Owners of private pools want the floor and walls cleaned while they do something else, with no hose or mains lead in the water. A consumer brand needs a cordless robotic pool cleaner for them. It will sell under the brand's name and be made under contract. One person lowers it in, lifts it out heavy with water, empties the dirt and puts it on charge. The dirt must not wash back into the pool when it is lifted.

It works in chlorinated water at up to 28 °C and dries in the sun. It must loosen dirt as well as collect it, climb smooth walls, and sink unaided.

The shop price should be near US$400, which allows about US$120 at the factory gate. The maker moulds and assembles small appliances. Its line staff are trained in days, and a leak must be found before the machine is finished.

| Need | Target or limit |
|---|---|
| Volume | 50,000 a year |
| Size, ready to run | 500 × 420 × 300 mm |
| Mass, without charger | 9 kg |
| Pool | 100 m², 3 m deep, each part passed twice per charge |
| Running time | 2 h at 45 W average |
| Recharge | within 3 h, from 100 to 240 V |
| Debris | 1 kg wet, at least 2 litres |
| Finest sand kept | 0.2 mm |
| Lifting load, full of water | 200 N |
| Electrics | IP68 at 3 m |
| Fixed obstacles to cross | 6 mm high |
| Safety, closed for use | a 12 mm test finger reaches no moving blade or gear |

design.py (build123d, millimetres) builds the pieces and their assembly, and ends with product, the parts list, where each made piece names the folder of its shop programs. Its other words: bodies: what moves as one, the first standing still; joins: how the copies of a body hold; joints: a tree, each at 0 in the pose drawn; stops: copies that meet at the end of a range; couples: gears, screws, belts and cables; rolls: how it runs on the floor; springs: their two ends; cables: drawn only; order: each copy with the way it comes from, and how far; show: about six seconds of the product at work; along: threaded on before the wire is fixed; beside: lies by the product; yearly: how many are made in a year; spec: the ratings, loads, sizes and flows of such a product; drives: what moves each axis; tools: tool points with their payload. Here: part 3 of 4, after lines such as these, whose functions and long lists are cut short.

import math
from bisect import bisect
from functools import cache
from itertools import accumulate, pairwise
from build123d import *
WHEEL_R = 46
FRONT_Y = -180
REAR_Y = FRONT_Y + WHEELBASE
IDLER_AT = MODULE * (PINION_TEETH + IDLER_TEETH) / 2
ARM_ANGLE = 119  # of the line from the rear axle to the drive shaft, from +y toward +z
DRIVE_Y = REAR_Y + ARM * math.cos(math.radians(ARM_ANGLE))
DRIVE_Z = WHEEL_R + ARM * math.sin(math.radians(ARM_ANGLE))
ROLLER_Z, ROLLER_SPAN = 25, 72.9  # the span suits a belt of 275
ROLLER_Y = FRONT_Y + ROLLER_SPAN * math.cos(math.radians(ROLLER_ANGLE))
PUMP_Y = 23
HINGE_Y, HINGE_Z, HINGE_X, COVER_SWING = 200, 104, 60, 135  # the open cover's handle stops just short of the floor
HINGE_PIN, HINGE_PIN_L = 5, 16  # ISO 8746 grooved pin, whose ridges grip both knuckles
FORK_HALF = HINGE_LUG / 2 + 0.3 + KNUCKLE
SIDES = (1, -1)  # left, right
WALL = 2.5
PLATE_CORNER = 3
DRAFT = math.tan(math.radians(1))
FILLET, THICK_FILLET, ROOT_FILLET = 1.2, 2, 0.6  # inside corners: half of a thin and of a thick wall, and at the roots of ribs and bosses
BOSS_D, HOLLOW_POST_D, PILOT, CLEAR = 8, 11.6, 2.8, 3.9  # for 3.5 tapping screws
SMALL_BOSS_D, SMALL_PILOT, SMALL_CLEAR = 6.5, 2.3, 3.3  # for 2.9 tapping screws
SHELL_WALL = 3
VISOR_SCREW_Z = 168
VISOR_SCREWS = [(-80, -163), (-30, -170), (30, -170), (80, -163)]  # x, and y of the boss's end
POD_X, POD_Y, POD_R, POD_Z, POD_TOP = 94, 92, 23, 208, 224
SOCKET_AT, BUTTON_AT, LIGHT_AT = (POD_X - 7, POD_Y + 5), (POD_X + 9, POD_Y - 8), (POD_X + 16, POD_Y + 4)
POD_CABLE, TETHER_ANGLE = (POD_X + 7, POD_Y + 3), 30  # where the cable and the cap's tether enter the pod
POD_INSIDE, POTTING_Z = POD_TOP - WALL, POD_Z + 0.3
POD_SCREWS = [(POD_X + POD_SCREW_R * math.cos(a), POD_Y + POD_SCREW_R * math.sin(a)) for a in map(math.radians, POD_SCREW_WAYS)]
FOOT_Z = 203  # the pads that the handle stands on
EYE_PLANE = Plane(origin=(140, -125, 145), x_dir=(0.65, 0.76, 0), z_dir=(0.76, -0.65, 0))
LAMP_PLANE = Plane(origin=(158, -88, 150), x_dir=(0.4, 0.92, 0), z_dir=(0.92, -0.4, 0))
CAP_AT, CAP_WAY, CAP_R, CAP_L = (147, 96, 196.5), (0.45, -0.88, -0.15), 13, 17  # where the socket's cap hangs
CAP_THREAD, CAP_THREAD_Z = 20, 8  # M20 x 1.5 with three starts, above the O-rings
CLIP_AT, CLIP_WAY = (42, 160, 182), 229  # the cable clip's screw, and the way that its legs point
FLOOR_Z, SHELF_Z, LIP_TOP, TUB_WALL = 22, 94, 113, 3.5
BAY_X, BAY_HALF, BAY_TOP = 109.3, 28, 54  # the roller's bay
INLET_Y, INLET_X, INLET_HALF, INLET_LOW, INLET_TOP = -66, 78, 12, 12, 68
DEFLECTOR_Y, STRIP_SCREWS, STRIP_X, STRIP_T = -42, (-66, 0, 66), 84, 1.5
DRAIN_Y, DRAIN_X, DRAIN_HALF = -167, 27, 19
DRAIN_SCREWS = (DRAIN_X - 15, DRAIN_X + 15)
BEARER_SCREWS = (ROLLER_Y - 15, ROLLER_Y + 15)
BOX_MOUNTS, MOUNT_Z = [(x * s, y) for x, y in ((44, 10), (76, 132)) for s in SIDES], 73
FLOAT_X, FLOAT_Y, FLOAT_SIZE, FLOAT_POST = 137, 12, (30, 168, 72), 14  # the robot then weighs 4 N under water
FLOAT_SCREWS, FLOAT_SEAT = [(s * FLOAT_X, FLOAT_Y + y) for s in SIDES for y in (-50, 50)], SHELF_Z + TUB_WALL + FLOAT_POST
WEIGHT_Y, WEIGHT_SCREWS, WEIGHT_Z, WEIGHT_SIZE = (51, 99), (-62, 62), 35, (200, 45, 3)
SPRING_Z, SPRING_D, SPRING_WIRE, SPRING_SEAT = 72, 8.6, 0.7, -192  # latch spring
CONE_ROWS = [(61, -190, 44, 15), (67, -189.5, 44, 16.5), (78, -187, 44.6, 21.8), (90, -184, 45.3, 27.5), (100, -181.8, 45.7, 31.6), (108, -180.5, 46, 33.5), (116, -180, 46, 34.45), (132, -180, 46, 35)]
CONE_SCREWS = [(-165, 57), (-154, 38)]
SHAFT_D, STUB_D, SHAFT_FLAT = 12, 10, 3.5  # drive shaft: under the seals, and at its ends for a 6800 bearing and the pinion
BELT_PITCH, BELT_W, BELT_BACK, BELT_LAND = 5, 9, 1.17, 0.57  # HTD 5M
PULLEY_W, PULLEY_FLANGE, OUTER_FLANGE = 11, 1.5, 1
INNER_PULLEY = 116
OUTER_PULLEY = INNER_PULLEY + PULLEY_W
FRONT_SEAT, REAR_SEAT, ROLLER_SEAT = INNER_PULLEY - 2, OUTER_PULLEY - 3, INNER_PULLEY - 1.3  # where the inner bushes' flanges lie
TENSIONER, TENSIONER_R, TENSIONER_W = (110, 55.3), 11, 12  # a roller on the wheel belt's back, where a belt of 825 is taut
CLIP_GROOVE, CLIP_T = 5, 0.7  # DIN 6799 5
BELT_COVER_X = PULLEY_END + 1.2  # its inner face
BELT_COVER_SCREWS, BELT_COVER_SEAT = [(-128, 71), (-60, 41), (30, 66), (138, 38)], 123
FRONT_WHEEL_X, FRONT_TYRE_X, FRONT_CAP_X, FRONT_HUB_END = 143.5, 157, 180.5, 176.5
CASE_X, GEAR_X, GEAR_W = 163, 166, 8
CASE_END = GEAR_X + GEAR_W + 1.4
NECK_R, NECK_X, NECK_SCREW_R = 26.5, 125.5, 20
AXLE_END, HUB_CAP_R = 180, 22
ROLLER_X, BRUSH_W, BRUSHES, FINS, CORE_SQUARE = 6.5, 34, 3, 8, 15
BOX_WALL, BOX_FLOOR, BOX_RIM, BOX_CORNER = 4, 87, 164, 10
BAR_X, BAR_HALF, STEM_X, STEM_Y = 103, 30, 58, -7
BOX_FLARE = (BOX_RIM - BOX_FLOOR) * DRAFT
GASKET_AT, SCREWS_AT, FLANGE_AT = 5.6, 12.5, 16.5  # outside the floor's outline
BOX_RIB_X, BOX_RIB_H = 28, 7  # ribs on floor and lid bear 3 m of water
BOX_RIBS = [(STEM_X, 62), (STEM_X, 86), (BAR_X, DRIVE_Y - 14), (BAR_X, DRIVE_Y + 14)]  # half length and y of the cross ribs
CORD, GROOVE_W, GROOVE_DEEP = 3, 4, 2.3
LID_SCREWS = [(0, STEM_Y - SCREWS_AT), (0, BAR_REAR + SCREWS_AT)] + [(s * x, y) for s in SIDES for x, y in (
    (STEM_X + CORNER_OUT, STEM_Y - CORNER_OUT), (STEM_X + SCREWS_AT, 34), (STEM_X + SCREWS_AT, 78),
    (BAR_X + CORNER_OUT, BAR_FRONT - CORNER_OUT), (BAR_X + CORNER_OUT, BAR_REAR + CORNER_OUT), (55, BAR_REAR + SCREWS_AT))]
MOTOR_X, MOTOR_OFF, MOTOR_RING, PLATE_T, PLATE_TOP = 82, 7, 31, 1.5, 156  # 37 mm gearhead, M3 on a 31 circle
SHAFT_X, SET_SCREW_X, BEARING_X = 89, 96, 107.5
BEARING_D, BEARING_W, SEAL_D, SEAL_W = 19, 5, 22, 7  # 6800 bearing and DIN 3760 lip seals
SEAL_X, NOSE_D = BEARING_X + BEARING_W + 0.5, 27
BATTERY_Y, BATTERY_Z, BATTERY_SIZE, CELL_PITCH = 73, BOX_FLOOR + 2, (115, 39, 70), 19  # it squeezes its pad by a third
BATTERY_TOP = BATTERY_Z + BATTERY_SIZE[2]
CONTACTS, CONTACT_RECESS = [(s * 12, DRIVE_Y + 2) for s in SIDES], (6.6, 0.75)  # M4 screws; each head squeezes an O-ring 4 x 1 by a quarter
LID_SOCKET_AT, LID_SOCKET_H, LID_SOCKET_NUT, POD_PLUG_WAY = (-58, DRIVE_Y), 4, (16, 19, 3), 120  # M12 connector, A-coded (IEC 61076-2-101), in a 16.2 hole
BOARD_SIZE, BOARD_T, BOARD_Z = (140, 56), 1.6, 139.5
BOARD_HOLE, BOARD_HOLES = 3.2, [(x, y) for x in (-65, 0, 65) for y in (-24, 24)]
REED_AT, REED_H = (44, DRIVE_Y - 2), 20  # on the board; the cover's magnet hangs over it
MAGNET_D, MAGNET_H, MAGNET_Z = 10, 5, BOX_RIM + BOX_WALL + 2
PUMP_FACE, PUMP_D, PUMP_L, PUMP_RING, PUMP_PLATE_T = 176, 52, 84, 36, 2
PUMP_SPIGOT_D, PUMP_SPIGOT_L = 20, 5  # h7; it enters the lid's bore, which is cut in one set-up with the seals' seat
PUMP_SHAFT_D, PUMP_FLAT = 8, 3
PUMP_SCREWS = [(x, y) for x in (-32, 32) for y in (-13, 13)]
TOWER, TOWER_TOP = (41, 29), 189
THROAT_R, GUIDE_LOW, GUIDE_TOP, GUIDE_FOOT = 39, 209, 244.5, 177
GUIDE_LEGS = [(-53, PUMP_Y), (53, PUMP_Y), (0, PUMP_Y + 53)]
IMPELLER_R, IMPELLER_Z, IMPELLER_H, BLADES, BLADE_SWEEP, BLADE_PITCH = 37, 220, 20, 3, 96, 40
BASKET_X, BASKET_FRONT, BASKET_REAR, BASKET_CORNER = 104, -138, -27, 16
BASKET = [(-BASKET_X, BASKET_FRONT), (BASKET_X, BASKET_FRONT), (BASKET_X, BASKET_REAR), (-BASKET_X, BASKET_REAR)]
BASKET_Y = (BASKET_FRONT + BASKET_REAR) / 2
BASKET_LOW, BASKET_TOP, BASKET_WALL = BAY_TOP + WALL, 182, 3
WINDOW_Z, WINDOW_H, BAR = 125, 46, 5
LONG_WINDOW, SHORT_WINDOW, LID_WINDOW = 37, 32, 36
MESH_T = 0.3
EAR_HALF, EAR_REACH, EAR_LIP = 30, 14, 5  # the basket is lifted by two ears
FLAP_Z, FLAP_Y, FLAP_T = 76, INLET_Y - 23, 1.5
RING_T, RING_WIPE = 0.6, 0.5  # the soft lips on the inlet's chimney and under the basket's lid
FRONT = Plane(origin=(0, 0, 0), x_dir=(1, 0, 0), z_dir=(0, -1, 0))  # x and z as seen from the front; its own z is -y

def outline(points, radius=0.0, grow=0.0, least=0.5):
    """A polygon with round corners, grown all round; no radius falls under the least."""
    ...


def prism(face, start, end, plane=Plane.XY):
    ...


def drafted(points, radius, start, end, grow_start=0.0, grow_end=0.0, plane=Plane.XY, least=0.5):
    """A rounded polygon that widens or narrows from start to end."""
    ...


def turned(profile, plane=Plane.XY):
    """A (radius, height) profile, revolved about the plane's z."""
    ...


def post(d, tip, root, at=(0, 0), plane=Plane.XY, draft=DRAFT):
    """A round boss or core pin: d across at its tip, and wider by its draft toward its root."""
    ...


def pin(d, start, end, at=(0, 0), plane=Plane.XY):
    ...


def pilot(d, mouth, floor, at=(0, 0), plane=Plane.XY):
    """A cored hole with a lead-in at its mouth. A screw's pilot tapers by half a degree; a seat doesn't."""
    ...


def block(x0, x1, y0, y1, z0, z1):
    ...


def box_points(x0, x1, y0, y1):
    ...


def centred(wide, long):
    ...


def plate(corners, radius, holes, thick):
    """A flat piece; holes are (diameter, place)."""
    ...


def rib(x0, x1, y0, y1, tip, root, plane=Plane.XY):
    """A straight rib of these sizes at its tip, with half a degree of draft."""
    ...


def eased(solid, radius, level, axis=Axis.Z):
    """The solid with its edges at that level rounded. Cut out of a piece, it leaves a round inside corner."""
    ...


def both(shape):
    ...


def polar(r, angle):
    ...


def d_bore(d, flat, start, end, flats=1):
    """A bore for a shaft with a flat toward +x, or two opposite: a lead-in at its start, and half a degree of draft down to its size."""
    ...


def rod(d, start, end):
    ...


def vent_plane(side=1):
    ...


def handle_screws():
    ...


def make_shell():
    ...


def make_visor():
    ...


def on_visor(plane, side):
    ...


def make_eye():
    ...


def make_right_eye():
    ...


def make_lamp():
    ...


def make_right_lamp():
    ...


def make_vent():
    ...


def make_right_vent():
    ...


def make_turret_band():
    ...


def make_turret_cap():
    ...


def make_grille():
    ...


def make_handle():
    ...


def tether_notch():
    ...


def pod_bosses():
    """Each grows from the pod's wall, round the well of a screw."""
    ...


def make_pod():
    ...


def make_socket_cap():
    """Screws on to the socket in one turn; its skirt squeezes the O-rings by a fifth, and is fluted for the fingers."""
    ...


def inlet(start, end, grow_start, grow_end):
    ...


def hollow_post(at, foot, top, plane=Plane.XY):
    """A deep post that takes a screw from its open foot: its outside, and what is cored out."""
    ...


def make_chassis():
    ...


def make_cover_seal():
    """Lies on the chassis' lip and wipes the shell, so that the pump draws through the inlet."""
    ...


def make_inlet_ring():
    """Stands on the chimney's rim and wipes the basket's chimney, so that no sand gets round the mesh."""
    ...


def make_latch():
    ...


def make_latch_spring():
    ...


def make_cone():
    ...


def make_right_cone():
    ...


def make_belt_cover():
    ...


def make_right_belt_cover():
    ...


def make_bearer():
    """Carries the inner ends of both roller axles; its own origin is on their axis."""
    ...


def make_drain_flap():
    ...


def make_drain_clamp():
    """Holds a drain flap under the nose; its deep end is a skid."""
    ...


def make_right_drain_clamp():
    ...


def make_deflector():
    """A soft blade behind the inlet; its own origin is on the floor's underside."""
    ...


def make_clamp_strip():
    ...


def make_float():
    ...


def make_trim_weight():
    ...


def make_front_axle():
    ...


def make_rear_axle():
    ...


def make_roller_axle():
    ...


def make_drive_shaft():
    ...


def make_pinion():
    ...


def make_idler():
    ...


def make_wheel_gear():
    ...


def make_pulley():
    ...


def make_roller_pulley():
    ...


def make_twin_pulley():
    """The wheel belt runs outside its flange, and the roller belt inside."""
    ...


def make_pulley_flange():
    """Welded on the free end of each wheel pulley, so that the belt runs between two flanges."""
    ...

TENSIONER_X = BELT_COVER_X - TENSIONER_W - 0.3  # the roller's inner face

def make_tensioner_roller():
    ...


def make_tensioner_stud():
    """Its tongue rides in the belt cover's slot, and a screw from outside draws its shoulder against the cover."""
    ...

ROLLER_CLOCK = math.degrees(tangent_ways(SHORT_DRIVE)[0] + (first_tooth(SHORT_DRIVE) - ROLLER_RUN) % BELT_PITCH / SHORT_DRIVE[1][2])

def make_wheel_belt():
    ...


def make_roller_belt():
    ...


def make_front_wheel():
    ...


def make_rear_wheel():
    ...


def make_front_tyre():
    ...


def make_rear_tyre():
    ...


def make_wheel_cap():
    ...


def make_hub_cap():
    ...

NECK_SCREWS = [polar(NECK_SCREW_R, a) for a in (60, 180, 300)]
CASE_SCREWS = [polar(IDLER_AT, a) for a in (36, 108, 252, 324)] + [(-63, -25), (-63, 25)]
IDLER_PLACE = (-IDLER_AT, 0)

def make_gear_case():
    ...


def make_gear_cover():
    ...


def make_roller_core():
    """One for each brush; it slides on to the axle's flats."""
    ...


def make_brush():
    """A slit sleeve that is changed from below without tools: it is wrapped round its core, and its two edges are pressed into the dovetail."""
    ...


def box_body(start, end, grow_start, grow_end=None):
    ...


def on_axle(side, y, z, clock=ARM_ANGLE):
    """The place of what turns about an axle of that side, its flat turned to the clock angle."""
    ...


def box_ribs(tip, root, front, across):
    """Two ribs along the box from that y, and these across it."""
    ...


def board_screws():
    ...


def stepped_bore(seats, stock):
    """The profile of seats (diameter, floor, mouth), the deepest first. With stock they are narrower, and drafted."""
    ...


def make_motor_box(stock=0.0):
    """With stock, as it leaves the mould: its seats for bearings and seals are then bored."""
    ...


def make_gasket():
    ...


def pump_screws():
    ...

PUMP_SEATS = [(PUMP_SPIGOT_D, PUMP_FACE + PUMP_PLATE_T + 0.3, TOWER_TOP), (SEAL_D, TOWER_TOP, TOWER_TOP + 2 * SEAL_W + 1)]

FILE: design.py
def make_box_lid(stock=0.0):
    """With stock, as it leaves the mould: its seats for the motor's spigot and the seals are then bored."""
    top, plate, axis = BOX_RIM + BOX_WALL, PUMP_FACE + PUMP_PLATE_T, (0, PUMP_Y)
    low, mouth = PUMP_SEATS[0][1], PUMP_SEATS[1][2]
    tower = box_points(-TOWER[0], TOWER[0], PUMP_Y - TOWER[1], PUMP_Y + TOWER[1])
    with BuildPart() as lid:
        add(box_body(BOX_RIM, top, FLANGE_AT, FLANGE_AT - 0.1))
        add(box_body(BOX_RIM - 3, BOX_RIM + 1, BOX_FLARE - 0.5, BOX_FLARE - 0.2) - box_body(BOX_RIM - 4, BOX_RIM + 2, -0.9))  # its spigot
        add(eased(drafted(tower, 8, top - 1, TOWER_TOP, BOX_WALL, BOX_WALL - 0.4), THICK_FILLET + BOX_WALL, TOWER_TOP))
        fillet(lid.edges(Select.NEW), THICK_FILLET)
        add(post(SEAL_D + 5.6, mouth, TOWER_TOP - 1, axis))
        fillet(lid.edges(Select.NEW), FILLET)
        add(eased(drafted(tower, 8, BOX_RIM - 0.01, TOWER_TOP - BOX_WALL, 0, -0.4), THICK_FILLET, TOWER_TOP - BOX_WALL), mode=Mode.SUBTRACT)
        add([post(BOSS_D - 0.6, plate, TOWER_TOP - 1, at) for at in pump_screws()] + [post(BOSS_D, GUIDE_FOOT, top - 1, at) for at in GUIDE_LEGS])
        add(box_ribs(top + BOX_RIB_H, top - 1, PUMP_Y + TOWER[1] + 1, BOX_RIBS))
        add(post(PUMP_SPIGOT_D + 5.6, low, TOWER_TOP - 1, axis))
        fillet(lid.edges(Select.NEW), FILLET)
        for s in SIDES:
            add([rib(s * MOTOR_X - 5, s * MOTOR_X + 5, DRIVE_Y + y - 0.8, DRIVE_Y + y + 0.8, PLATE_TOP + 0.2, BOX_RIM + 1) for y in (-18, 18)])  # hold the motor plates down
            add(rib(s * 53 - 0.8, s * 53 + 0.8, BATTERY_Y - 16, BATTERY_Y + 16, BATTERY_TOP - 2, BOX_RIM + 1))  # and the battery, by its holder
        cuts = [turned([(0, low), *stepped_bore(PUMP_SEATS, stock)], Plane((*axis, 0))), post(LID_SOCKET_NUT[0] + 0.2, BOX_RIM - 1, top + 1, LID_SOCKET_AT, draft=DRAFT * 0.6)]
        cuts += [post(SMALL_CLEAR, BOX_RIM - 1, top + 1, at) for at in LID_SCREWS]
        cuts += [pilot(PILOT, plate, TOWER_TOP - 2, at) for at in pump_screws()] + [pilot(PILOT, GUIDE_FOOT, BOX_RIM + 2, at) for at in GUIDE_LEGS]
        add(cuts, mode=Mode.SUBTRACT)
    return lid.part


MOTOR_HOLES = [(x, y - MOTOR_OFF) for x, y in (polar(MOTOR_RING / 2, a) for a in (30, 150, 210, 330))]
PUMP_HOLES = [polar(PUMP_RING / 2, a) for a in (45, 135, 225, 315)]
MOTOR_PLATE = box_points(0.1 - BAR_HALF, BAR_HALF - 0.1, BOX_FLOOR - DRIVE_Z, PLATE_TOP - DRIVE_Z), PLATE_CORNER, [(12.3, (0, 0)), *((3.4, at) for at in MOTOR_HOLES)], PLATE_T
PUMP_PLATE = centred(76, 44), PLATE_CORNER, [(PUMP_SPIGOT_D + 0.2, (0, 0)), *((4.5, at) for at in PUMP_HOLES + PUMP_SCREWS)], PUMP_PLATE_T
BATTERY_PAD = centred(80, 30), PLATE_CORNER, [], 3


def make_battery_pad():
    return plate(*BATTERY_PAD)


def make_motor_plate():
    return plate(*MOTOR_PLATE)


def make_pump_plate():
    return plate(*PUMP_PLATE)


def make_main_board():
    return plate(centred(*BOARD_SIZE), PLATE_CORNER, [(BOARD_HOLE, at) for at in BOARD_HOLES], BOARD_T)


def make_flow_guide():
    r, low, axis = THROAT_R, GUIDE_LOW, Plane((0, PUMP_Y, 0))
    legs = [hollow_post(at, low + 2.3, GUIDE_FOOT) for at in GUIDE_LEGS]
    with BuildPart() as guide:
        with BuildSketch(Plane.XZ.offset(-PUMP_Y)):
            with BuildLine():
                Polyline((r + 0.3, low + 7), (r, GUIDE_TOP), (r + 2, GUIDE_TOP), (r + 2.5, low + 7))
                RadiusArc((r + 2.5, low + 7), (r + 7.3, low + 2.3), -4.8)
                Polyline((r + 7.3, low + 2.3), (r + 10.5, low + 2.3), (r + 10.5, low), (r + 7.3, low))
                RadiusArc((r + 7.3, low), (r + 0.3, low + 7), 7.05)
            make_face()
        revolve(axis=Axis(axis.origin, axis.z_dir))
        add([outside for outside, _ in legs])
        add([core for _, cores in legs for core in cores], mode=Mode.SUBTRACT)
    return guide.part


def blade_face():
    """One blade in plan, with round corners."""
    a = BLADE_SWEEP / 2
    with BuildSketch() as plan:
        Polygon((0, 0), polar(60, -a), (70, 0), polar(60, a), align=None)
        Circle(IMPELLER_R, mode=Mode.INTERSECT)
        fillet([v for v in plan.vertices() if abs(v.Y) > 20], 7)
    return plan.sketch.face()


def make_impeller():
    """Three screw blades that lift the water when it turns anticlockwise from above; its own origin is under its hub."""
    h, sweep_to = IMPELLER_H, BLADE_SWEEP / 2 + 4
    with BuildPart() as blade:
        sections = []
        for t in (-1, -0.5, 0, 0.5, 1):
            z, thick = h / 2 - t * BLADE_PITCH * sweep_to / 360, 1.5 + 0.7 * (1 - t * t)
            sections.append(Wire.make_polygon([(*polar(r, t * sweep_to), z + s * thick * more / 2) for r, s, more in ((9, -1, 1.7), (IMPELLER_R + 2, -1, 0.9), (IMPELLER_R + 2, 1, 0.9), (9, 1, 1.7))]))
        add(Solid.make_loft(sections))
        extrude(blade_face(), amount=h, dir=(0, 0, 1), mode=Mode.INTERSECT)
    with BuildPart() as impeller:
        add(turned([(0, 0), (11.4, 0), (11.6, h / 2), (11.4, h), (0, h)]))
        fillet(impeller.edges().sort_by(Axis.Z)[-1], 1.2)
        with PolarLocations(0, BLADES):
            add(blade.part)
        add([turned([(6.3, 0), (9.6, 0), (9.2, h - WALL), (6.7, h - WALL)]), d_bore(PUMP_SHAFT_D + 0.1, PUMP_FLAT + 0.05, 0, h - WALL), pin(3.4, h - WALL, h)], mode=Mode.SUBTRACT)
    return impeller.part


# ================================================================ basket
def basket_body(low, top, out):
    return drafted(BASKET, BASKET_CORNER, low, top, out - (BASKET_TOP - low) * DRAFT, out - (BASKET_TOP - top) * DRAFT)


def basket_walls():
    """The inner face of each wall, looking inward, with the number and width of its windows in a row."""
    inset = BASKET_WALL + (BASKET_TOP - WINDOW_Z) * DRAFT
    half = (BASKET_REAR - BASKET_FRONT) / 2
    walls = [((0, s), half, 4, LONG_WINDOW) for s in SIDES] + [((s, 0), BASKET_X, 2, SHORT_WINDOW) for s in SIDES]
    return [(Plane((x * (at - inset), BASKET_Y + y * (at - inset), WINDOW_Z), x_dir=(y, -x, 0), z_dir=(-x, -y, DRAFT)), count, wide) for (x, y), at, count, wide in walls]


def make_basket():
    floor = BASKET_LOW + BASKET_WALL
    with BuildPart() as basket:
        add(basket_body(BASKET_LOW, BASKET_TOP, 0))
        with BuildPart(mode=Mode.PRIVATE) as ear:
            plan = box_points(BASKET_X - 10, BASKET_X + EAR_REACH, BASKET_Y - EAR_HALF, BASKET_Y + EAR_HALF)
            add(drafted(plan, 6, BASKET_TOP - EAR_LIP, BASKET_TOP, -0.1, 0))
            add(drafted(plan, 6, BASKET_TOP - EAR_LIP, BASKET_TOP - WALL, -2.1, -2.2), mode=Mode.SUBTRACT)
        add(both(ear.part))
        add(basket_body(floor, BASKET_TOP + 1, -BASKET_WALL), mode=Mode.SUBTRACT)
        add([inlet(floor - 1, FLAP_Z, 5, 4.7), *(post(SMALL_BOSS_D - 0.5, FLAP_Z, floor - 1, (x, FLAP_Y)) for x in STRIP_SCREWS)])
        add([inlet(BASKET_LOW - 1, FLAP_Z + 1, 2.7, 2.3), *(pilot(SMALL_PILOT, FLAP_Z, floor, (x, FLAP_Y)) for x in STRIP_SCREWS)], mode=Mode.SUBTRACT)
        for wall, count, wide in basket_walls():
            with BuildSketch(wall.offset(0.5)):
                with GridLocations(wide + BAR, WINDOW_H + BAR, count, 2):
                    RectangleRounded(wide, WINDOW_H, 3)
            extrude(amount=-BASKET_WALL - 1, taper=-2, mode=Mode.SUBTRACT)
    return basket.part


def make_basket_lid():
    top = BASKET_TOP + BASKET_WALL
    with BuildPart() as lid:
        add(drafted(BASKET, BASKET_CORNER, BASKET_TOP, top))
        for deep, inset in ((1, 0.25), (3, 2)):  # a rim that locates it, and a deeper one that carries its ring
            add(basket_body(BASKET_TOP - deep, BASKET_TOP + 1, -BASKET_WALL - inset) - drafted(BASKET, BASKET_CORNER, BASKET_TOP - 4, top, -BASKET_WALL - 4, -BASKET_WALL - 4))
        add(rib(-30, 30, BASKET_Y - 0.9, BASKET_Y + 0.9, top + 12, top - 1))  # by this the lid is taken off, to empty the basket
        with BuildSketch(Plane((0, BASKET_Y, BASKET_TOP))):
            with GridLocations(LONG_WINDOW + BAR, LID_WINDOW + BAR, 4, 2):
                RectangleRounded(LONG_WINDOW, LID_WINDOW, 3)
        extrude(amount=BASKET_WALL, mode=Mode.SUBTRACT)
    return lid.part


def make_lid_ring():
    """A channel welded over the lid's deeper rim, of a TPE based on PP; its lip wipes the basket's walls."""
    rim = BASKET_TOP - 3

    def layer(low, top, inset):
        return drafted(BASKET, BASKET_CORNER, rim + low, rim + top, -BASKET_WALL - inset, -BASKET_WALL - inset)

    with BuildPart() as ring:
        add([layer(-1.8, 1.9, 1), layer(-RING_T, 0, 5 * DRAFT - RING_WIPE)])  # the basket narrows toward its floor
        add(layer(0, 3, 1.95) - layer(-1, 4, 4.05), mode=Mode.SUBTRACT)
        add(layer(-3, 4, 5), mode=Mode.SUBTRACT)
    return ring.part


def mesh(columns, wide, high):
    """Covers two rows of windows: woven polypropylene of 180 micrometres, drawn as a plain sheet."""
    return centred(columns * (wide + BAR) + 3, 2 * (high + BAR) + 3), PLATE_CORNER, [], MESH_T


LONG_MESH, SHORT_MESH, LID_MESH = mesh(4, LONG_WINDOW, WINDOW_H), mesh(2, SHORT_WINDOW, WINDOW_H), mesh(4, LONG_WINDOW, LID_WINDOW)
INLET_FLAP = box_points(-STRIP_X - 2, STRIP_X + 2, -6, INLET_Y + INLET_HALF + 7 - FLAP_Y), PLATE_CORNER, [(3.2, (x, 0)) for x in STRIP_SCREWS], FLAP_T


def make_long_mesh():
    return plate(*LONG_MESH)


def make_short_mesh():
    return plate(*SHORT_MESH)


def make_lid_mesh():
    return plate(*LID_MESH)


def make_inlet_flap():
    return plate(*INLET_FLAP)


# ================================================================ bought parts
def pan_screw(d, length, head_d, head_h, point):
    with BuildPart() as screw:
        add(turned([(0, -length), (d / 2 - point[0], -length), (d / 2, point[1] - length), (d / 2, 0), (head_d / 2, 0), (head_d / 2, head_h * 0.55), (head_d / 3, head_h), (0, head_h)]))
        with Locations((0, 0, head_h)):  # cross recess
            Box(d * 0.9, d * 0.2, head_h, mode=Mode.SUBTRACT)
            Box(d * 0.2, d * 0.9, head_h, mode=Mode.SUBTRACT)
    return screw.part


@cache
def make_tapping_screw(d, length):
    return pan_screw(d, length, *{2.9: (5.5, 2.4), 3.5: (6.6, 2.9)}[d], (0.4 * d, 0.8 * d))


@cache
def make_machine_screw(d, length):
    return pan_screw(d, length, *{3: (5.6, 2.4), 4: (8, 3.1)}[d], (0.12 * d, 0.12 * d))


def make_set_screw():
    with BuildPart() as screw:
        add(turned([(0, -4), (1.15, -4), (1.5, -3.65), (1.5, 0), (0, 0)]))
        with BuildSketch():
            RegularPolygon(0.75, 6, major_radius=False)
        extrude(amount=-1.5, mode=Mode.SUBTRACT)
    return screw.part


@cache
def make_ring(bore, outside, wide):
    """A washer, or one ring of a bearing."""
    with BuildPart() as ring:
        add(turned([(bore / 2, 0), (outside / 2, 0), (outside / 2, wide), (bore / 2, wide)]))
    return ring.part


def make_clip():
    with BuildPart() as clip:
        add(make_ring(CLIP_GROOVE, 11, CLIP_T))
        add(block(0, 6, -2, 2, -1, 2), mode=Mode.SUBTRACT)
    return clip.part


def make_hinge_pin():
    """ISO 8746, as driven: its ridges have sunk into the knuckles."""
    r = HINGE_PIN / 2
    with BuildPart() as part:
        with BuildSketch(Plane.XZ):
            with BuildLine():
                TangentArc((0, 3), (4.4, 0), tangent=(1, 0))
                Polyline((4.4, 0), (r, 0), (r, 1.5 - HINGE_PIN_L), (r - 0.6, -HINGE_PIN_L), (0, -HINGE_PIN_L), (0, 3))
            make_face()
        revolve(axis=Axis.Z)
        with BuildSketch():
            with PolarLocations(r, 3):
                Rectangle(1, 1, rotation=45)
        extrude(amount=1.5 - HINGE_PIN_L, mode=Mode.SUBTRACT)
    return part.part


CABLE_D, CLIP_BAND, CLIP_REACH, CLIP_LEGS = 5, 1.2, 10.5, 2.6  # nylon P-clip: its band, from the cable to the screw, and over both legs


def make_cable_clip():
    r, bend, upper, end = (CABLE_D + CLIP_BAND) / 2, 1 + CLIP_BAND / 2, CLIP_LEGS - CLIP_BAND / 2, CLIP_REACH + 5
    axis = r + CLIP_BAND / 2
    fall = math.degrees(math.asin((axis - upper - bend) / (r + bend)))
    knee = polar(r + bend, fall)[0]
    with BuildPart() as band:
        with BuildLine(Plane.XZ) as path:
            Line((end, CLIP_BAND / 2), (0, CLIP_BAND / 2))
            CenterArc((0, axis), r, -90, -270 - fall)
            CenterArc((knee, upper + bend), bend, 180 - fall, 90 + fall)
            Line((knee, upper), (end, upper))
        with BuildSketch(Plane((end, 0, CLIP_BAND / 2), x_dir=(0, 1, 0), z_dir=(-1, 0, 0))):
            Rectangle(10, CLIP_BAND)
        sweep(path=path.line)
        add(pin(4.4, -1, 4, (CLIP_REACH, 0)), mode=Mode.SUBTRACT)
        fillet(band.edges().filter_by(Axis.Z).group_by(Axis.X)[-1], 4)
    return band.part


TAG_T, TAG_BEND, TAG_TAIL = 0.3, 5.5, 6.75  # solder tag: its sheet, from the screw to the bend, and on to the wire's eye

def make_solder_tag():
    tail = Plane((TAG_BEND, 0, 0), x_dir=(1, 0, 1), z_dir=(-1, 0, 1))
    with BuildPart() as tag:
        with BuildSketch():
            Circle(3.5)
            Rectangle(TAG_BEND, 3.5, align=(Align.MIN, Align.CENTER))
            Circle(2.15, mode=Mode.SUBTRACT)
        extrude(amount=TAG_T)
        with BuildSketch(tail):
            Rectangle(TAG_TAIL, 3.5, align=(Align.MIN, Align.CENTER))
            with Locations((TAG_TAIL, 0)):
                Circle(1.75)
                Circle(0.8, mode=Mode.SUBTRACT)
        extrude(amount=TAG_T)
    return tag.part


@cache
def make_bush(bore, length):
    r, flange = bore / 2, {6: 6, 8: 7.5}[bore]
    with BuildPart() as bush:
        add(turned([(r, 1 - length), (r + 0.55, 1 - length), (r + 1, 1.8 - length), (r + 1, 0), (flange, 0), (flange, 1), (r + 0.3, 1), (r, 0.7)]))
    return bush.part


@cache
def make_shaft_seal(d, outside):
    r, h, w = d / 2, (outside - d) / 2, SEAL_W
    case = [(0.93, 0), (1, 0.1), (1, 0.9), (0.93, 1), (0.76, 1), (0.72, 0.95), (0.72, 0.28)]
    lips = [(0.3, 0.28), (0.25, 0.42), (0.3, 0.56), (0.4, 0.62), (0.4, 0.72), (0.3, 0.76), (0.36, 0.88), (0.3, 0.95), (0.23, 0.95), (0, 0.72), (0.205, 0.28), (0.22, 0)]
    with BuildPart() as seal:
        add(turned([(r + a * h, b * w) for a, b in case] + [(r + a * w, b * w) for a, b in lips]))
    return seal.part


MOTOR_THREADS = [(x, y - MOTOR_OFF) for x, y in (polar(MOTOR_RING / 2, 30 + 60 * k) for k in range(6))]


def make_gear_motor():
    middle, end = (0, -MOTOR_OFF), -54.8
    with BuildPart() as motor:
        add([pin(37, 0, -24, middle), pin(34.5, -24, end, middle), pin(12, 0, 6), pin(10, end, end - 2.5, middle)])
        add([pin(32.5, end - 2.5, end - 4.1, middle), pin(14, end - 4, end - 13, middle), block(-7.5, 7.5, -21, -15, end - 4, end - 9.5)])  # encoder and its plug
        add([pin(6.06, -6, 7), *(pin(3, 1, -3, at) for at in MOTOR_THREADS)], mode=Mode.SUBTRACT)
    return motor.part


def make_gear_motor_shaft():
    with BuildPart() as part:
        add(turned([(0, -5.9), (3, -5.9), (3, 20.5), (2.5, 21), (0, 21)]))
        add(block(2.5, 4, -4, 4, 9, 22), mode=Mode.SUBTRACT)
    return part.part


def make_pump_motor():
    with BuildPart() as motor:
        add([pin(PUMP_D, 0, -PUMP_L), pin(PUMP_SPIGOT_D, 0, PUMP_SPIGOT_L), block(-6, 6, PUMP_D / 2 - 2, PUMP_D / 2 + 1.5, -PUMP_L + 4, -PUMP_L + 12)])
        chamfer(motor.faces().sort_by(Axis.Z)[-1].edges(), 0.5)
        add([turned([(PUMP_D / 2 - 0.4, z), (PUMP_D, z), (PUMP_D, z - 0.6), (PUMP_D / 2 - 0.4, z - 0.6)]) for z in (-9, 16 - PUMP_L)], mode=Mode.SUBTRACT)  # its end bells
        add([pin(PUMP_SHAFT_D + 0.06, -12, PUMP_SPIGOT_L), *(pin(4, 1, -7, at) for at in PUMP_HOLES)], mode=Mode.SUBTRACT)
    return motor.part


PUMP_SHAFT_END = IMPELLER_Z + IMPELLER_H - WALL - PUMP_FACE


def make_pump_shaft():
    r = PUMP_SHAFT_D / 2
    with BuildPart() as part:
        add(turned([(0, -11.9), (r, -11.9), (r, PUMP_SHAFT_END - 2), (r - 0.7, PUMP_SHAFT_END), (0, PUMP_SHAFT_END)]))
        add([block(PUMP_FLAT, r, -r, r, IMPELLER_Z - 0.5 - PUMP_FACE, PUMP_SHAFT_END), pin(3, PUMP_SHAFT_END, PUMP_SHAFT_END - 10)], mode=Mode.SUBTRACT)
    return part.part


def make_battery():
    """Twelve 18650 cells in two holders, with the protection board on top."""
    w, d, h = BATTERY_SIZE
    with BuildPart() as pack:
        add([drafted(box_points(-w / 2, w / 2, -d / 2, d / 2), 4, a, b) for a, b in ((0, 9), (h - 11, h - 2))])
        with GridLocations(CELL_PITCH, CELL_PITCH, 6, 2):
            add(pin(18.3, 2, h - 4))
        add(block(-50, 50, -15, 15, h - 2, h))
    return pack.part


def hexagon(across, start, end):
    with BuildSketch() as plan:
        RegularPolygon(across / 2, 6, major_radius=False)
    return prism(plan.sketch.face(), start, end)


def make_lid_socket():
    """Its own origin is under its head, which carries its sealing ring."""
    with BuildPart() as socket:
        add([hexagon(LID_SOCKET_NUT[1], 0, LID_SOCKET_H), pin(LID_SOCKET_NUT[0], -10, 0)])
        add([turned(box_points(4.1, 6, LID_SOCKET_H - 9, LID_SOCKET_H)), block(3.1, 4.2, -0.7, 0.7, LID_SOCKET_H - 8, LID_SOCKET_H)], mode=Mode.SUBTRACT)
    return socket.part


POD_PLUG_Z, POD_PLUG_REACH = 13, 34  # where the cable leaves it


def make_pod_plug():
    """An angled plug with a knurled coupling screw; its own origin is on the socket's mouth."""
    with BuildPart() as plug:
        add([turned(box_points(4.15, 6, -8.5, 0)), pin(14.5, 0, 6.5), pin(13, 6.5, POD_PLUG_Z + 6)])
        fillet(plug.edges().sort_by(Axis.Z)[-1], 2)
        add(turned([(0, 0), (5.5, 0), (5.5, 18), (3.5, POD_PLUG_REACH), (0, POD_PLUG_REACH)], Plane((0, 0, POD_PLUG_Z), z_dir=(1, 0, 0))))
    return plug.part


@cache
def make_nut(thread, across, high):
    with BuildPart() as nut:
        add(hexagon(across, 0, high))
        add(pin(thread, -1, high + 1), mode=Mode.SUBTRACT)
    return nut.part


@cache
def make_lock_nut():
    with BuildPart() as nut:
        add([make_nut(4, 7, 3.2), turned([(2, 3.2), (3.3, 3.2), (3.3, 4.5), (2.8, 5), (2, 5)])])
    return nut.part


SOCKET_H, SOCKET_DEEP_BORE = 12, 9
SOCKET_NUT, BUTTON_NUT = (16, 19, 3), (10, 13, 2.5)


def make_socket():
    with BuildPart() as socket:
        add(turned([(0, -11), (8, -11), (8, 0), (10.8, 0), (10.8, 0.8), (9.5, 0.8), (9.5, 3.2), (10.8, 3.2), (10.8, 4), (9.5, 4), (9.5, 6.4), (10.8, 6.4), (10.8, 7), (CAP_THREAD / 2, 7.6), (CAP_THREAD / 2, SOCKET_H), (0, SOCKET_H)]))
        add(pilot(15, SOCKET_H, SOCKET_H - SOCKET_DEEP_BORE), mode=Mode.SUBTRACT)
        add([pin(2, -14, 8, (0, s * 3)) for s in SIDES])
        add(block(5.5, 8, -1, 1, 2, SOCKET_H - 0.5))  # its key: the plug goes in one way round only
    return socket.part


@cache
def make_o_ring(bore, cord):
    with BuildPart() as ring:
        Torus((bore + cord) / 2, cord / 2)
    return ring.part


def make_button():
    with BuildPart() as button:
        add(turned([(0, -11), (5, -11), (5, 0), (6, 0), (5.8, 1), (5.4, 8.2), (4.6, 9), (0, 9)]))
        add([block(s * 2 - 0.25, s * 2 + 0.25, -1, 1, -14, -10) for s in SIDES])
    return button.part


def make_magnet():
    with BuildPart() as magnet:
        add(pin(MAGNET_D, 0, MAGNET_H))
    return magnet.part


def make_reed_switch():
    """It stands on the main board, with its reed upright in its upper half."""
    with BuildPart() as switch:
        add(block(-2.5, 2.5, -2.5, 2.5, 0, REED_H))
    return switch.part


def make_led():
    with BuildPart() as led:
        add([pin(3.8, 0, 1), turned([(0, 1), (1.5, 1), (1.5, 3.7), (1, 4.8), (0, 5.2)]), block(-1.5, 1.5, -0.25, 0.25, -4, 0)])
    return led.part


POD_SPLIT = (*POD_CABLE, POD_Z + 4)  # the pod cable's sheath ends here
# diameter and end of each core
POD_LEADS = [lead for s in SIDES for lead in ((1.6, (SOCKET_AT[0] + 1, SOCKET_AT[1] + s * 3, POD_TOP - 13)), (1, (BUTTON_AT[0] + s * 2, BUTTON_AT[1] + 1, POD_TOP - 13)),
                                              (1, (LIGHT_AT[0] + s * 1.2, LIGHT_AT[1], POD_INSIDE - 5)))]


def make_potting():
    """Poured into the upturned pod; it covers the terminals and holds the ends of cable and tether."""
    with BuildPart() as resin:
        add(post(2 * (POD_R - WALL), POD_INSIDE, POTTING_Z, (POD_X, POD_Y)))
        add([*pod_bosses(), tether_notch()], mode=Mode.SUBTRACT)
        add([Pos(*SOCKET_AT, POD_TOP) * make_socket(), Pos(*BUTTON_AT, POD_TOP) * make_button(), Pos(*LIGHT_AT, POD_INSIDE - 1) * make_led()], mode=Mode.SUBTRACT)
        add([Pos(at) * hexagon(across, POD_INSIDE - high, POD_TOP) for at, (_, across, high) in ((SOCKET_AT, SOCKET_NUT), (BUTTON_AT, BUTTON_NUT))], mode=Mode.SUBTRACT)
        add([pin(CABLE_D + 0.2, POD_Z, POD_SPLIT[2] + 1.2, POD_CABLE), *(rod(d + 0.2, POD_SPLIT, end) for d, end in POD_LEADS)], mode=Mode.SUBTRACT)
    return resin.part


def make_charge_plug():
    """Its own origin is on the socket's mouth."""
    with BuildPart() as plug:
        add([pin(14.9, 0.5 - SOCKET_DEEP_BORE, 0), pin(20, 0, 4), drafted(box_points(-10, 10, -7, 7), 3, 4, 33, 0, -0.8), post(8, 50, 33, draft=0.09)])
        add([turned([(3.4, z), (7, z), (7, z + 1.2), (3.4, z + 1.2)]) for z in range(35, 49, 3)], mode=Mode.SUBTRACT)
        add([block(-7, 7, s * 6.2, s * 8, z, z + 1.2) for s in SIDES for z in (6, 9, 12)], mode=Mode.SUBTRACT)
        add([prism(outline(box_points(-5, 5, 17, 30), 1.5), s * 5.8, s * 8, FRONT) for s in SIDES], mode=Mode.SUBTRACT)  # the panels for the thumb
        add([block(5.3, 8, -1.2, 1.2, -SOCKET_DEEP_BORE, 0), *(pin(2.05, -SOCKET_DEEP_BORE, -2, (0, s * 3)) for s in SIDES)], mode=Mode.SUBTRACT)
    return plug.part


def make_ferrite():
    with BuildPart() as sleeve:
        add(turned([(1.75, -22), (3, -22), (3.6, -16), (6.5, -15), (7, -13), (7, 13), (6.5, 15), (3.6, 16), (3, 22), (1.75, 22)]))
        add([turned([(6.3, z), (8, z), (8, z + 1), (6.3, z + 1)]) for z in range(-11, 11, 3)], mode=Mode.SUBTRACT)
    return sleeve.part


ADAPTER_AT, ADAPTER_TURN, ADAPTER_SIZE = (265, 94), 7, (53, 130, 31)
MAINS_PLUG_AT = (250, 262)


def make_adapter():
    w, l, h = ADAPTER_SIZE
    with BuildPart() as adapter:
        with Locations((0, 0, h / 2)):
            Box(w, l, h)
        fillet(adapter.edges(), 4)
        add(block(-w, w, -l, l, h / 2 - 0.4, h / 2 + 0.4) - prism(outline(centred(w, l), 4, -0.6), 0, h), mode=Mode.SUBTRACT)  # the seam between its halves
        add([post(6, l / 2 + 14, l / 2 - 1, (12, h / 2), FRONT, 0.12), post(8, -l / 2 - 26, 1 - l / 2, (0, h / 2), FRONT, 0.16)])
        add(block(8, 14, 6 - l / 2, 8.5 - l / 2, h - 1, h + 0.4))  # its lamp
    return adapter.part


def make_mains_plug():
    with BuildPart() as plug:
        add([prism(outline([(-5, -22), (5, -22), (12, 0), (12, 8), (-12, 8), (-12, 0)], 2), 0, 16), post(7, 34, 21, (0, 8), FRONT, 0.1)])
        add([block(s * 6.35 - 0.75, s * 6.35 + 0.75, 7, 24, 4.8, 11.2) for s in SIDES])
    return plug.part


# ================================================================ assembly
UP, DOWN, AHEAD, ASTERN, ACROSS = (0, 0, 1), (0, 0, -1), (0, -1, 0), (0, 1, 0), (1, 0, 0)
FRONT_AXLE, REAR_AXLE, ROLLER_AXLE, DRIVE_AXLE = (FRONT_Y, WHEEL_R), (REAR_Y, WHEEL_R), (ROLLER_Y, ROLLER_Z, ROLLER_CLOCK), (DRIVE_Y, DRIVE_Z)
IDLER_AXLE = tuple(Vector(DRIVE_AXLE) - polar(IDLER_AT, ARM_ANGLE))[:2]
BOARD_FACE = BOARD_Z + BOARD_T
FERRITE_AT, FERRITE_WAY = (183, 100, 208), (0.42, -0.04, -0.9)
ADAPTER = Location((*ADAPTER_AT, 0), (0, 0, ADAPTER_TURN))
CAP_PLACE = Plane(CAP_AT, x_dir=(-CAP_WAY[1], CAP_WAY[0], 0), z_dir=CAP_WAY).location
CLIP_PLACE = Plane(CLIP_AT, x_dir=polar(1, CLIP_WAY), z_dir=DOWN).location * Pos(-CLIP_REACH, 0)
LID_SOCKET_PLACE = Location((*LID_SOCKET_AT, BOX_RIM + BOX_WALL), (0, 0, POD_PLUG_WAY))
TAG_PLACES = [Location((*at, BOX_FLOOR), (0, 0, 90)) for at in CONTACTS]


def facing(at, way):
    """A place whose z points that way."""
    return Plane(at, z_dir=way).location


def axles(axle, x=0.0, at=(0, 0)):
    """The left and the right place on an axle, so far from the middle plane."""
    return [on_axle(s, *axle).location * Pos(*at, x) for s in SIDES]


def round_drive(points, x):
    """Places round the left drive shaft, then round the right."""
    return [place * Pos(*at, x) for place in axles(DRIVE_AXLE) for at in points]


def flanks(x, points, way=1):
    """Places at (y, z) on the left flank, then on the right, facing outward or inward."""
    return [facing((s * x, y, z), (s * way, 0, 0)) for s in SIDES for y, z in points]


def motor_place(side):
    return Plane((side * MOTOR_X, *DRIVE_AXLE), x_dir=(0, side, 0), z_dir=(side, 0, 0)).location


def belt_places(pulley):
    start = pulley + PULLEY_FLANGE + 0.25
    return [Plane((x, *FRONT_AXLE), x_dir=ASTERN, z_dir=ACROSS).location for x in (start, -start - BELT_W)]


if __name__ == "__main__":
    short, small = make_tapping_screw(2.9, 9.5), make_tapping_screw(2.9, 13)
    stub, screw, long = (make_tapping_screw(3.5, length) for length in (9.5, 13, 16))
    walls = [wall.location for wall, _, _ in basket_walls()]
    shell, visor, band, cap, grille, handle, pod = make_shell(), make_visor(), make_turret_band(), make_turret_cap(), make_grille(), make_handle(), make_pod()
    drain_flap, strip, foam, weight = make_drain_flap(), make_clamp_strip(), make_float(), make_trim_weight()
    front_axle, rear_axle, roller_axle, drive_shaft = make_front_axle(), make_rear_axle(), make_roller_axle(), make_drive_shaft()
    pinion, idler, wheel_gear = make_pinion(), make_idler(), make_wheel_gear()
    wheel_pulley, twin_pulley, roller_pulley = make_pulley(), make_twin_pulley(), make_roller_pulley()
    front_wheel, rear_wheel, front_tyre, rear_tyre = make_front_wheel(), make_rear_wheel(), make_front_tyre(), make_rear_tyre()
    wheel_cap, hub_cap, gear_case, gear_cover = make_wheel_cap(), make_hub_cap(), make_gear_case(), make_gear_cover()
    roller_core, brush, wheel_belt, roller_belt = make_roller_core(), make_brush(), make_wheel_belt(), make_roller_belt()
    motor_plate, gear_motor, motor_shaft, set_screw = make_motor_plate(), make_gear_motor(), make_gear_motor_shaft(), make_set_screw()
    long_mesh, short_mesh, clip, hinge_pin, tag = make_long_mesh(), make_short_mesh(), make_clip(), make_hinge_pin(), make_solder_tag()
    pulley_flange, tensioner_roller, tensioner_stud = make_pulley_flange(), make_tensioner_roller(), make_tensioner_stud()
    assembly = Compound(children=[
        Location() * make_chassis(),  # Chassis-1
        *[Pos(s * DRAIN_X, DRAIN_Y, FLOOR_Z - FLAP_T) * drain_flap for s in SIDES],  # Drain flap
        Location() * make_drain_clamp(),  # Left drain clamp-1
        Location() * make_right_drain_clamp(),  # Right drain clamp-1
        *[facing((s * x, DRAIN_Y, FLOOR_Z - FLAP_T - 3), DOWN) * small for s in SIDES for x in DRAIN_SCREWS],  # Drain screw
        Pos(0, DEFLECTOR_Y, FLOOR_Z) * make_deflector(),  # Deflector-1
        *[Pos(0, y, z) * strip for y, z in ((DEFLECTOR_Y, FLOOR_Z - 2 - STRIP_T), (FLAP_Y, FLAP_Z + FLAP_T))],  # Clamp strip
        *[facing((x, DEFLECTOR_Y, FLOOR_Z - 2 - STRIP_T), DOWN) * short for x in STRIP_SCREWS],  # Deflector screw
        *[Pos(0, y, WEIGHT_Z) * weight for y in WEIGHT_Y],  # Trim weight
        *[Pos(x, y, WEIGHT_Z + WEIGHT_SIZE[2]) * screw for y in WEIGHT_Y for x in WEIGHT_SCREWS],  # Weight screw
        *[Pos(s * FLOAT_X, FLOAT_Y, SHELF_Z + TUB_WALL) * foam for s in SIDES],  # Float
        *[Pos(*at, FLOAT_SEAT) * make_ring(3.7, 11, 0.8) for at in FLOAT_SCREWS],  # Float washer
        *[Pos(*at, FLOAT_SEAT + 0.8) * screw for at in FLOAT_SCREWS],  # Float screw
        Location() * make_cover_seal(),  # Cover seal-1
        Location() * make_inlet_ring(),  # Inlet ring-1
        Location() * make_latch(),  # Latch-1
        facing((0, SPRING_SEAT, SPRING_Z), ASTERN) * make_latch_spring(),  # Latch spring-1
        Location() * make_cone(),  # Left cone-1
        Location() * make_right_cone(),  # Right cone-1
        *[place * stub for place in flanks(CONE_ROWS[0][0] + WALL, CONE_SCREWS)],  # Cone screw
        Location() * make_belt_cover(),  # Left belt cover-1
        Location() * make_right_belt_cover(),  # Right belt cover-1
        *[place * screw for place in flanks(BELT_COVER_SEAT + WALL, BELT_COVER_SCREWS)],  # Belt cover screw
        *[place * make_bush(6, 6) for place in axles(FRONT_AXLE, FRONT_SEAT) + axles(REAR_AXLE, REAR_SEAT)],  # Inner bush
        *[place * make_bush(8, 7.5) for place in flanks(BELT_COVER_X, [FRONT_AXLE], -1)],  # Outer bush
        *[place * make_bush(8, 5.5) for place in axles(ROLLER_AXLE, ROLLER_SEAT)],  # Roller bush
        *[place * make_bush(6, 4) for place in flanks(CASE_END, (DRIVE_AXLE, REAR_AXLE), -1)],  # Gear bush
        Pos(0, ROLLER_Y, ROLLER_Z) * make_bearer(),  # Bearer-1
        *[facing((0, y, BAY_TOP - 8 - WALL), DOWN) * short for y in BEARER_SCREWS],  # Bearer screw
        *[place * roller_axle for place in axles(ROLLER_AXLE)],  # Roller axle
        *[place * Pos(0, 0, k * BRUSH_W) * roller_core for place in axles(ROLLER_AXLE, ROLLER_X) for k in range(BRUSHES)],  # Roller core
        *[place * Pos(0, 0, k * BRUSH_W) * brush for place in axles(ROLLER_AXLE, ROLLER_X) for k in range(BRUSHES)],  # Brush
        *[place * roller_pulley for place in axles(ROLLER_AXLE, INNER_PULLEY)],  # Roller pulley
        *[place * make_ring(4.3, 9, 0.8) for place in axles(ROLLER_AXLE, INNER_PULLEY + 7)],  # Roller washer
        *[place * make_machine_screw(4, 8) for place in axles(ROLLER_AXLE, INNER_PULLEY + 7.8)],  # Roller screw
        *[place * front_axle for place in axles(FRONT_AXLE)],  # Front axle
        *[place * clip for place in axles(FRONT_AXLE, INNER_PULLEY - CLIP_T) + axles((ROLLER_Y, ROLLER_Z, 90), ROLLER_X - CLIP_T) + axles(REAR_AXLE, OUTER_PULLEY - CLIP_T)],  # Axle clip
        *[place * rear_axle for place in axles(REAR_AXLE)],  # Rear axle
        *[place * twin_pulley for place in axles(FRONT_AXLE, OUTER_PULLEY)],  # Twin pulley
        *[place * wheel_pulley for place in axles(REAR_AXLE, OUTER_PULLEY)],  # Pulley
        *[place * pulley_flange for axle in (FRONT_AXLE, REAR_AXLE) for place in axles(axle, OUTER_PULLEY + PULLEY_W)],  # Pulley flange
        *[place * roller_belt for place in belt_places(INNER_PULLEY)],  # Roller belt
        *[place * wheel_belt for place in belt_places(OUTER_PULLEY)],  # Wheel belt
        *[place * tensioner_stud for place in axles((*TENSIONER, 0))],  # Tensioner stud
        *[place * tensioner_roller for place in axles(TENSIONER, TENSIONER_X)],  # Tensioner roller
        *[place * make_ring(3.7, 11, 0.8) for place in axles(TENSIONER, BELT_COVER_X + WALL)],  # Tensioner washer
        *[place * screw for place in axles(TENSIONER, BELT_COVER_X + WALL + 0.8)],  # Tensioner screw
        *[place * front_wheel for place in axles(FRONT_AXLE)],  # Front wheel
        *[place * front_tyre for place in axles(FRONT_AXLE)],  # Front tyre
        *[place * wheel_cap for place in axles(FRONT_AXLE)],  # Wheel cap
        *[place * make_machine_screw(4, 10) for place in axles(FRONT_AXLE, FRONT_HUB_END + 2)],  # Wheel screw
        *[place * rear_wheel for place in axles(REAR_AXLE)],  # Rear wheel
        *[place * rear_tyre for place in axles(REAR_AXLE)],  # Rear tyre
        *[place * hub_cap for place in axles(REAR_AXLE)],  # Hub cap
        *[place * make_machine_screw(3, 8) for place in axles(REAR_AXLE, AXLE_END + 2)],  # Hub screw
        *[place * gear_case for place in axles(DRIVE_AXLE)],  # Gear case
        *[place * long for place in round_drive(NECK_SCREWS, NECK_X + WALL)],  # Neck screw
        *[place * pinion for place in axles(DRIVE_AXLE, GEAR_X)],  # Pinion
        *[place * idler for place in axles(IDLER_AXLE, GEAR_X)],  # Idler
        *[place * wheel_gear for place in axles(REAR_AXLE, GEAR_X)],  # Wheel gear
        *[place * gear_cover for place in axles(DRIVE_AXLE)],  # Gear cover
        *[place * short for place in round_drive([*CASE_SCREWS, IDLER_PLACE], CASE_END + WALL)],  # Gear cover screw
        Location() * make_motor_box(),  # Motor box-1
        *[facing((*at, MOUNT_Z - WALL), DOWN) * screw for at in BOX_MOUNTS],  # Mount screw
        *[place * make_ring(13.3, BEARING_D, BEARING_W) for place in axles(DRIVE_AXLE, BEARING_X)],  # Bearing outer ring
        *[place * make_ring(STUB_D, 12.9, BEARING_W) for place in axles(DRIVE_AXLE, BEARING_X)],  # Bearing inner ring
        *[place * Pos(0, 0, k * SEAL_W) * make_shaft_seal(SHAFT_D, SEAL_D) for place in axles(DRIVE_AXLE, SEAL_X) for k in (0, 1)],  # Drive seal
        *[motor_place(s) * motor_plate for s in SIDES],  # Motor plate
        *[motor_place(s) * gear_motor for s in SIDES],  # Gear motor
        *[place * motor_shaft for place in axles(DRIVE_AXLE, MOTOR_X)],  # Gear motor shaft
        *[motor_place(s) * Pos(*at, PLATE_T) * make_machine_screw(3, 4) for s in SIDES for at in MOTOR_HOLES],  # Motor screw
        *[place * drive_shaft for place in axles(DRIVE_AXLE)],  # Drive shaft
        *[place * Rot(0, 90, 0) * set_screw for place in axles(DRIVE_AXLE, SET_SCREW_X, (6.5, 0))],  # Set screw
        *[facing((*at, BOX_FLOOR - BOX_WALL), DOWN) * make_machine_screw(4, 12) for at in CONTACTS],  # Water contact
        *[Pos(*at, BOX_FLOOR - BOX_WALL + CONTACT_RECESS[1] / 2) * make_o_ring(4, 1) for at in CONTACTS],  # Contact ring
        *[place * tag for place in TAG_PLACES],  # Contact tag
        *[place * Pos(0, 0, TAG_T) * Rot(0, 0, 30) * make_lock_nut() for place in TAG_PLACES],  # Contact nut
        Pos(0, BATTERY_Y, BOX_FLOOR) * make_battery_pad(),  # Battery pad-1
        Pos(0, BATTERY_Y, BATTERY_Z) * make_battery(),  # Battery-1
        Pos(0, 0, BOX_RIM - GROOVE_DEEP / 2) * make_gasket(),  # Gasket-1
        Location() * make_box_lid(),  # Box lid-1
        *[Pos(*at, BOX_RIM + BOX_WALL) * small for at in LID_SCREWS],  # Lid screw
        LID_SOCKET_PLACE * make_lid_socket(),  # Lid socket-1
        LID_SOCKET_PLACE * Pos(0, 0, -BOX_WALL - LID_SOCKET_NUT[2]) * make_nut(*LID_SOCKET_NUT),  # Lid socket nut-1
        LID_SOCKET_PLACE * Pos(0, 0, LID_SOCKET_H) * make_pod_plug(),  # Pod plug-1
        Pos(0, DRIVE_Y, BOARD_Z) * make_main_board(),  # Main board-1
        Pos(*REED_AT, BOARD_FACE) * make_reed_switch(),  # Reed switch-1
        *[Pos(*at, BOARD_FACE) * short for at in board_screws()],  # Board screw
        *[Pos(0, PUMP_Y, TOWER_TOP + k * SEAL_W) * make_shaft_seal(PUMP_SHAFT_D, SEAL_D) for k in (0, 1)],  # Pump seal
        Pos(0, PUMP_Y, PUMP_FACE) * make_pump_plate(),  # Pump plate-1
        *[facing((*at, PUMP_FACE), DOWN) * stub for at in pump_screws()],  # Pump plate screw
        Location((0, PUMP_Y, PUMP_FACE), (0, 0, 90)) * make_pump_motor(),  # Pump motor-1
        Pos(0, PUMP_Y, PUMP_FACE) * make_pump_shaft(),  # Pump motor shaft-1
        *[Pos(x, PUMP_Y + y, PUMP_FACE + PUMP_PLATE_T) * make_machine_screw(4, 8) for x, y in PUMP_HOLES],  # Pump screw
        Pos(0, PUMP_Y, IMPELLER_Z) * make_impeller(),  # Impeller-1
        Pos(0, PUMP_Y, IMPELLER_Z + IMPELLER_H) * make_machine_screw(3, 8),  # Impeller screw-1
        Location() * make_flow_guide(),  # Flow guide-1
        *[Pos(*at, GUIDE_FOOT + WALL) * screw for at in GUIDE_LEGS],  # Guide screw
        Location() * make_basket(),  # Basket-1
        *[wall * long_mesh for wall in walls[:2]],  # Long mesh
        *[wall * short_mesh for wall in walls[2:]],  # Short mesh
        Pos(0, FLAP_Y, FLAP_Z) * make_inlet_flap(),  # Inlet flap-1
        *[Pos(x, FLAP_Y, FLAP_Z + FLAP_T + STRIP_T) * short for x in STRIP_SCREWS],  # Flap screw
        Location() * make_basket_lid(),  # Basket lid-1
        Pos(0, BASKET_Y, BASKET_TOP - MESH_T) * make_lid_mesh(),  # Lid mesh-1
        Location() * make_lid_ring(),  # Lid ring-1
        Location() * shell,  # Shell-1
        Pos(*REED_AT, MAGNET_Z) * make_magnet(),  # Magnet-1
        *[place * hinge_pin for place in flanks(HINGE_X + FORK_HALF, [(HINGE_Y, HINGE_Z)])],  # Hinge pin
        Location() * visor,  # Visor-1
        *[facing((x, y + WALL + 0.1, VISOR_SCREW_Z), ASTERN) * short for x, y in VISOR_SCREWS],  # Visor screw
        on_visor(EYE_PLANE, 1) * make_eye(),  # Left eye-1
        on_visor(EYE_PLANE, -1) * make_right_eye(),  # Right eye-1
        on_visor(LAMP_PLANE, 1) * make_lamp(),  # Left pupil-1
        on_visor(LAMP_PLANE, -1) * make_right_lamp(),  # Right pupil-1
        vent_plane(1).location * make_vent(),  # Left vent-1
        vent_plane(-1).location * make_right_vent(),  # Right vent-1
        Location() * band,  # Turret band-1
        Location() * cap,  # Turret cap-1
        Pos(0, PUMP_Y, 0) * grille,  # Grille-1
        Location() * handle,  # Handle-1
        *[facing((*at, FOOT_Z - SHELL_WALL), DOWN) * screw for at in handle_screws()],  # Handle screw
        Location() * pod,  # Pod-1
        *[Pos(*at, POD_Z + WALL) * short for at in POD_SCREWS],  # Pod screw
        Pos(*SOCKET_AT, POD_TOP) * make_socket(),  # Socket-1
        Pos(*SOCKET_AT, POD_INSIDE - SOCKET_NUT[2]) * make_nut(*SOCKET_NUT),  # Socket nut-1
        *[Pos(*SOCKET_AT, POD_TOP + z) * make_o_ring(19, 2) for z in (2, 5.2)],  # Socket ring
        Pos(*BUTTON_AT, POD_TOP) * make_button(),  # Button-1
        Pos(*BUTTON_AT, POD_INSIDE - BUTTON_NUT[2]) * make_nut(*BUTTON_NUT),  # Button nut-1
        Pos(*LIGHT_AT, POD_INSIDE - 1) * make_led(),  # Indicator-1
        Location() * make_potting(),  # Potting-1
        CLIP_PLACE * make_cable_clip(),  # Cable clip-1
        CLIP_PLACE * Pos(CLIP_REACH, 0, CLIP_LEGS) * stub,  # Clip screw-1
        CAP_PLACE * make_socket_cap(),  # Socket cap-1
        Pos(*SOCKET_AT, POD_TOP + SOCKET_H) * make_charge_plug(),  # Charge plug-1
        facing(FERRITE_AT, FERRITE_WAY) * make_ferrite(),  # Ferrite-1
        ADAPTER * make_adapter(),  # Adapter-1
        Pos(*MAINS_PLUG_AT, 0) * make_mains_plug(),  # Mains plug-1
    ])


# ================================================================ product
GREY, BLACK, TURQUOISE, RED, SILVER, WHITE = (f"{colour} plastic" for colour in ("#6a6c70", "#141416", "#6fe3e8", "#c8202a", "#a4a7ab", "#e8e6e0"))
STAINLESS = "stainless steel 316"
MADE = [
    ("ASA", GREY, ["Shell", "Left belt cover", "Right belt cover", "Gear case", "Gear cover", "Hub cap", "Tensioner stud"]),
    ("ASA", BLACK, ["Turret band", "Turret cap", "Pod", "Latch", "Left cone", "Right cone", "Wheel cap"]),
    ("ASA", TURQUOISE, ["Grille"]),
    ("ASA", SILVER, ["Left vent", "Right vent"]),
    ("PC", BLACK, ["Visor", "Left pupil", "Right pupil"]),
    ("PC", TURQUOISE, ["Left eye", "Right eye"]),
    ("ABS", BLACK, ["Chassis", "Flow guide"]),
    ("PC-ABS", GREY, ["Motor box", "Box lid"]),
    ("PP-GF30", BLACK, ["Handle"]),
    ("PA6-GF30", BLACK, ["Impeller"]),
    ("PP", BLACK, ["Front wheel", "Rear wheel", "Roller core", "Socket cap"]),
    ("PP", GREY, ["Basket", "Basket lid"]),
    ("PP", WHITE, ["Long mesh", "Short mesh", "Lid mesh"]),
    ("acetal (POM)", WHITE, ["Pinion", "Idler", "Wheel gear", "Pulley", "Twin pulley", "Roller pulley", "Pulley flange", "Tensioner roller", "Bearer"]),
    ("acetal (POM)", RED, ["Left drain clamp", "Right drain clamp"]),
    ("TPE", "black rubber", ["Front tyre", "Rear tyre", "Brush", "Deflector", "Lid ring"]),
    ("silicone", "dark grey rubber", ["Gasket", "Drain flap", "Inlet flap"]),
    ("rubber EPDM", "black rubber", ["Cover seal", "Inlet ring"]),
    ("foam", "white foam", ["Float", "Battery pad"]),
    (STAINLESS, "stainless steel", ["Front axle", "Rear axle", "Roller axle", "Drive shaft", "Clamp strip", "Trim weight"]),
    ("galvanised steel DX51D", "zinc steel", ["Motor plate", "Pump plate"]),
    ("stainless steel 304", "stainless steel", ["Latch spring"]),
    ("FR4", "green", ["Main board"]),
]
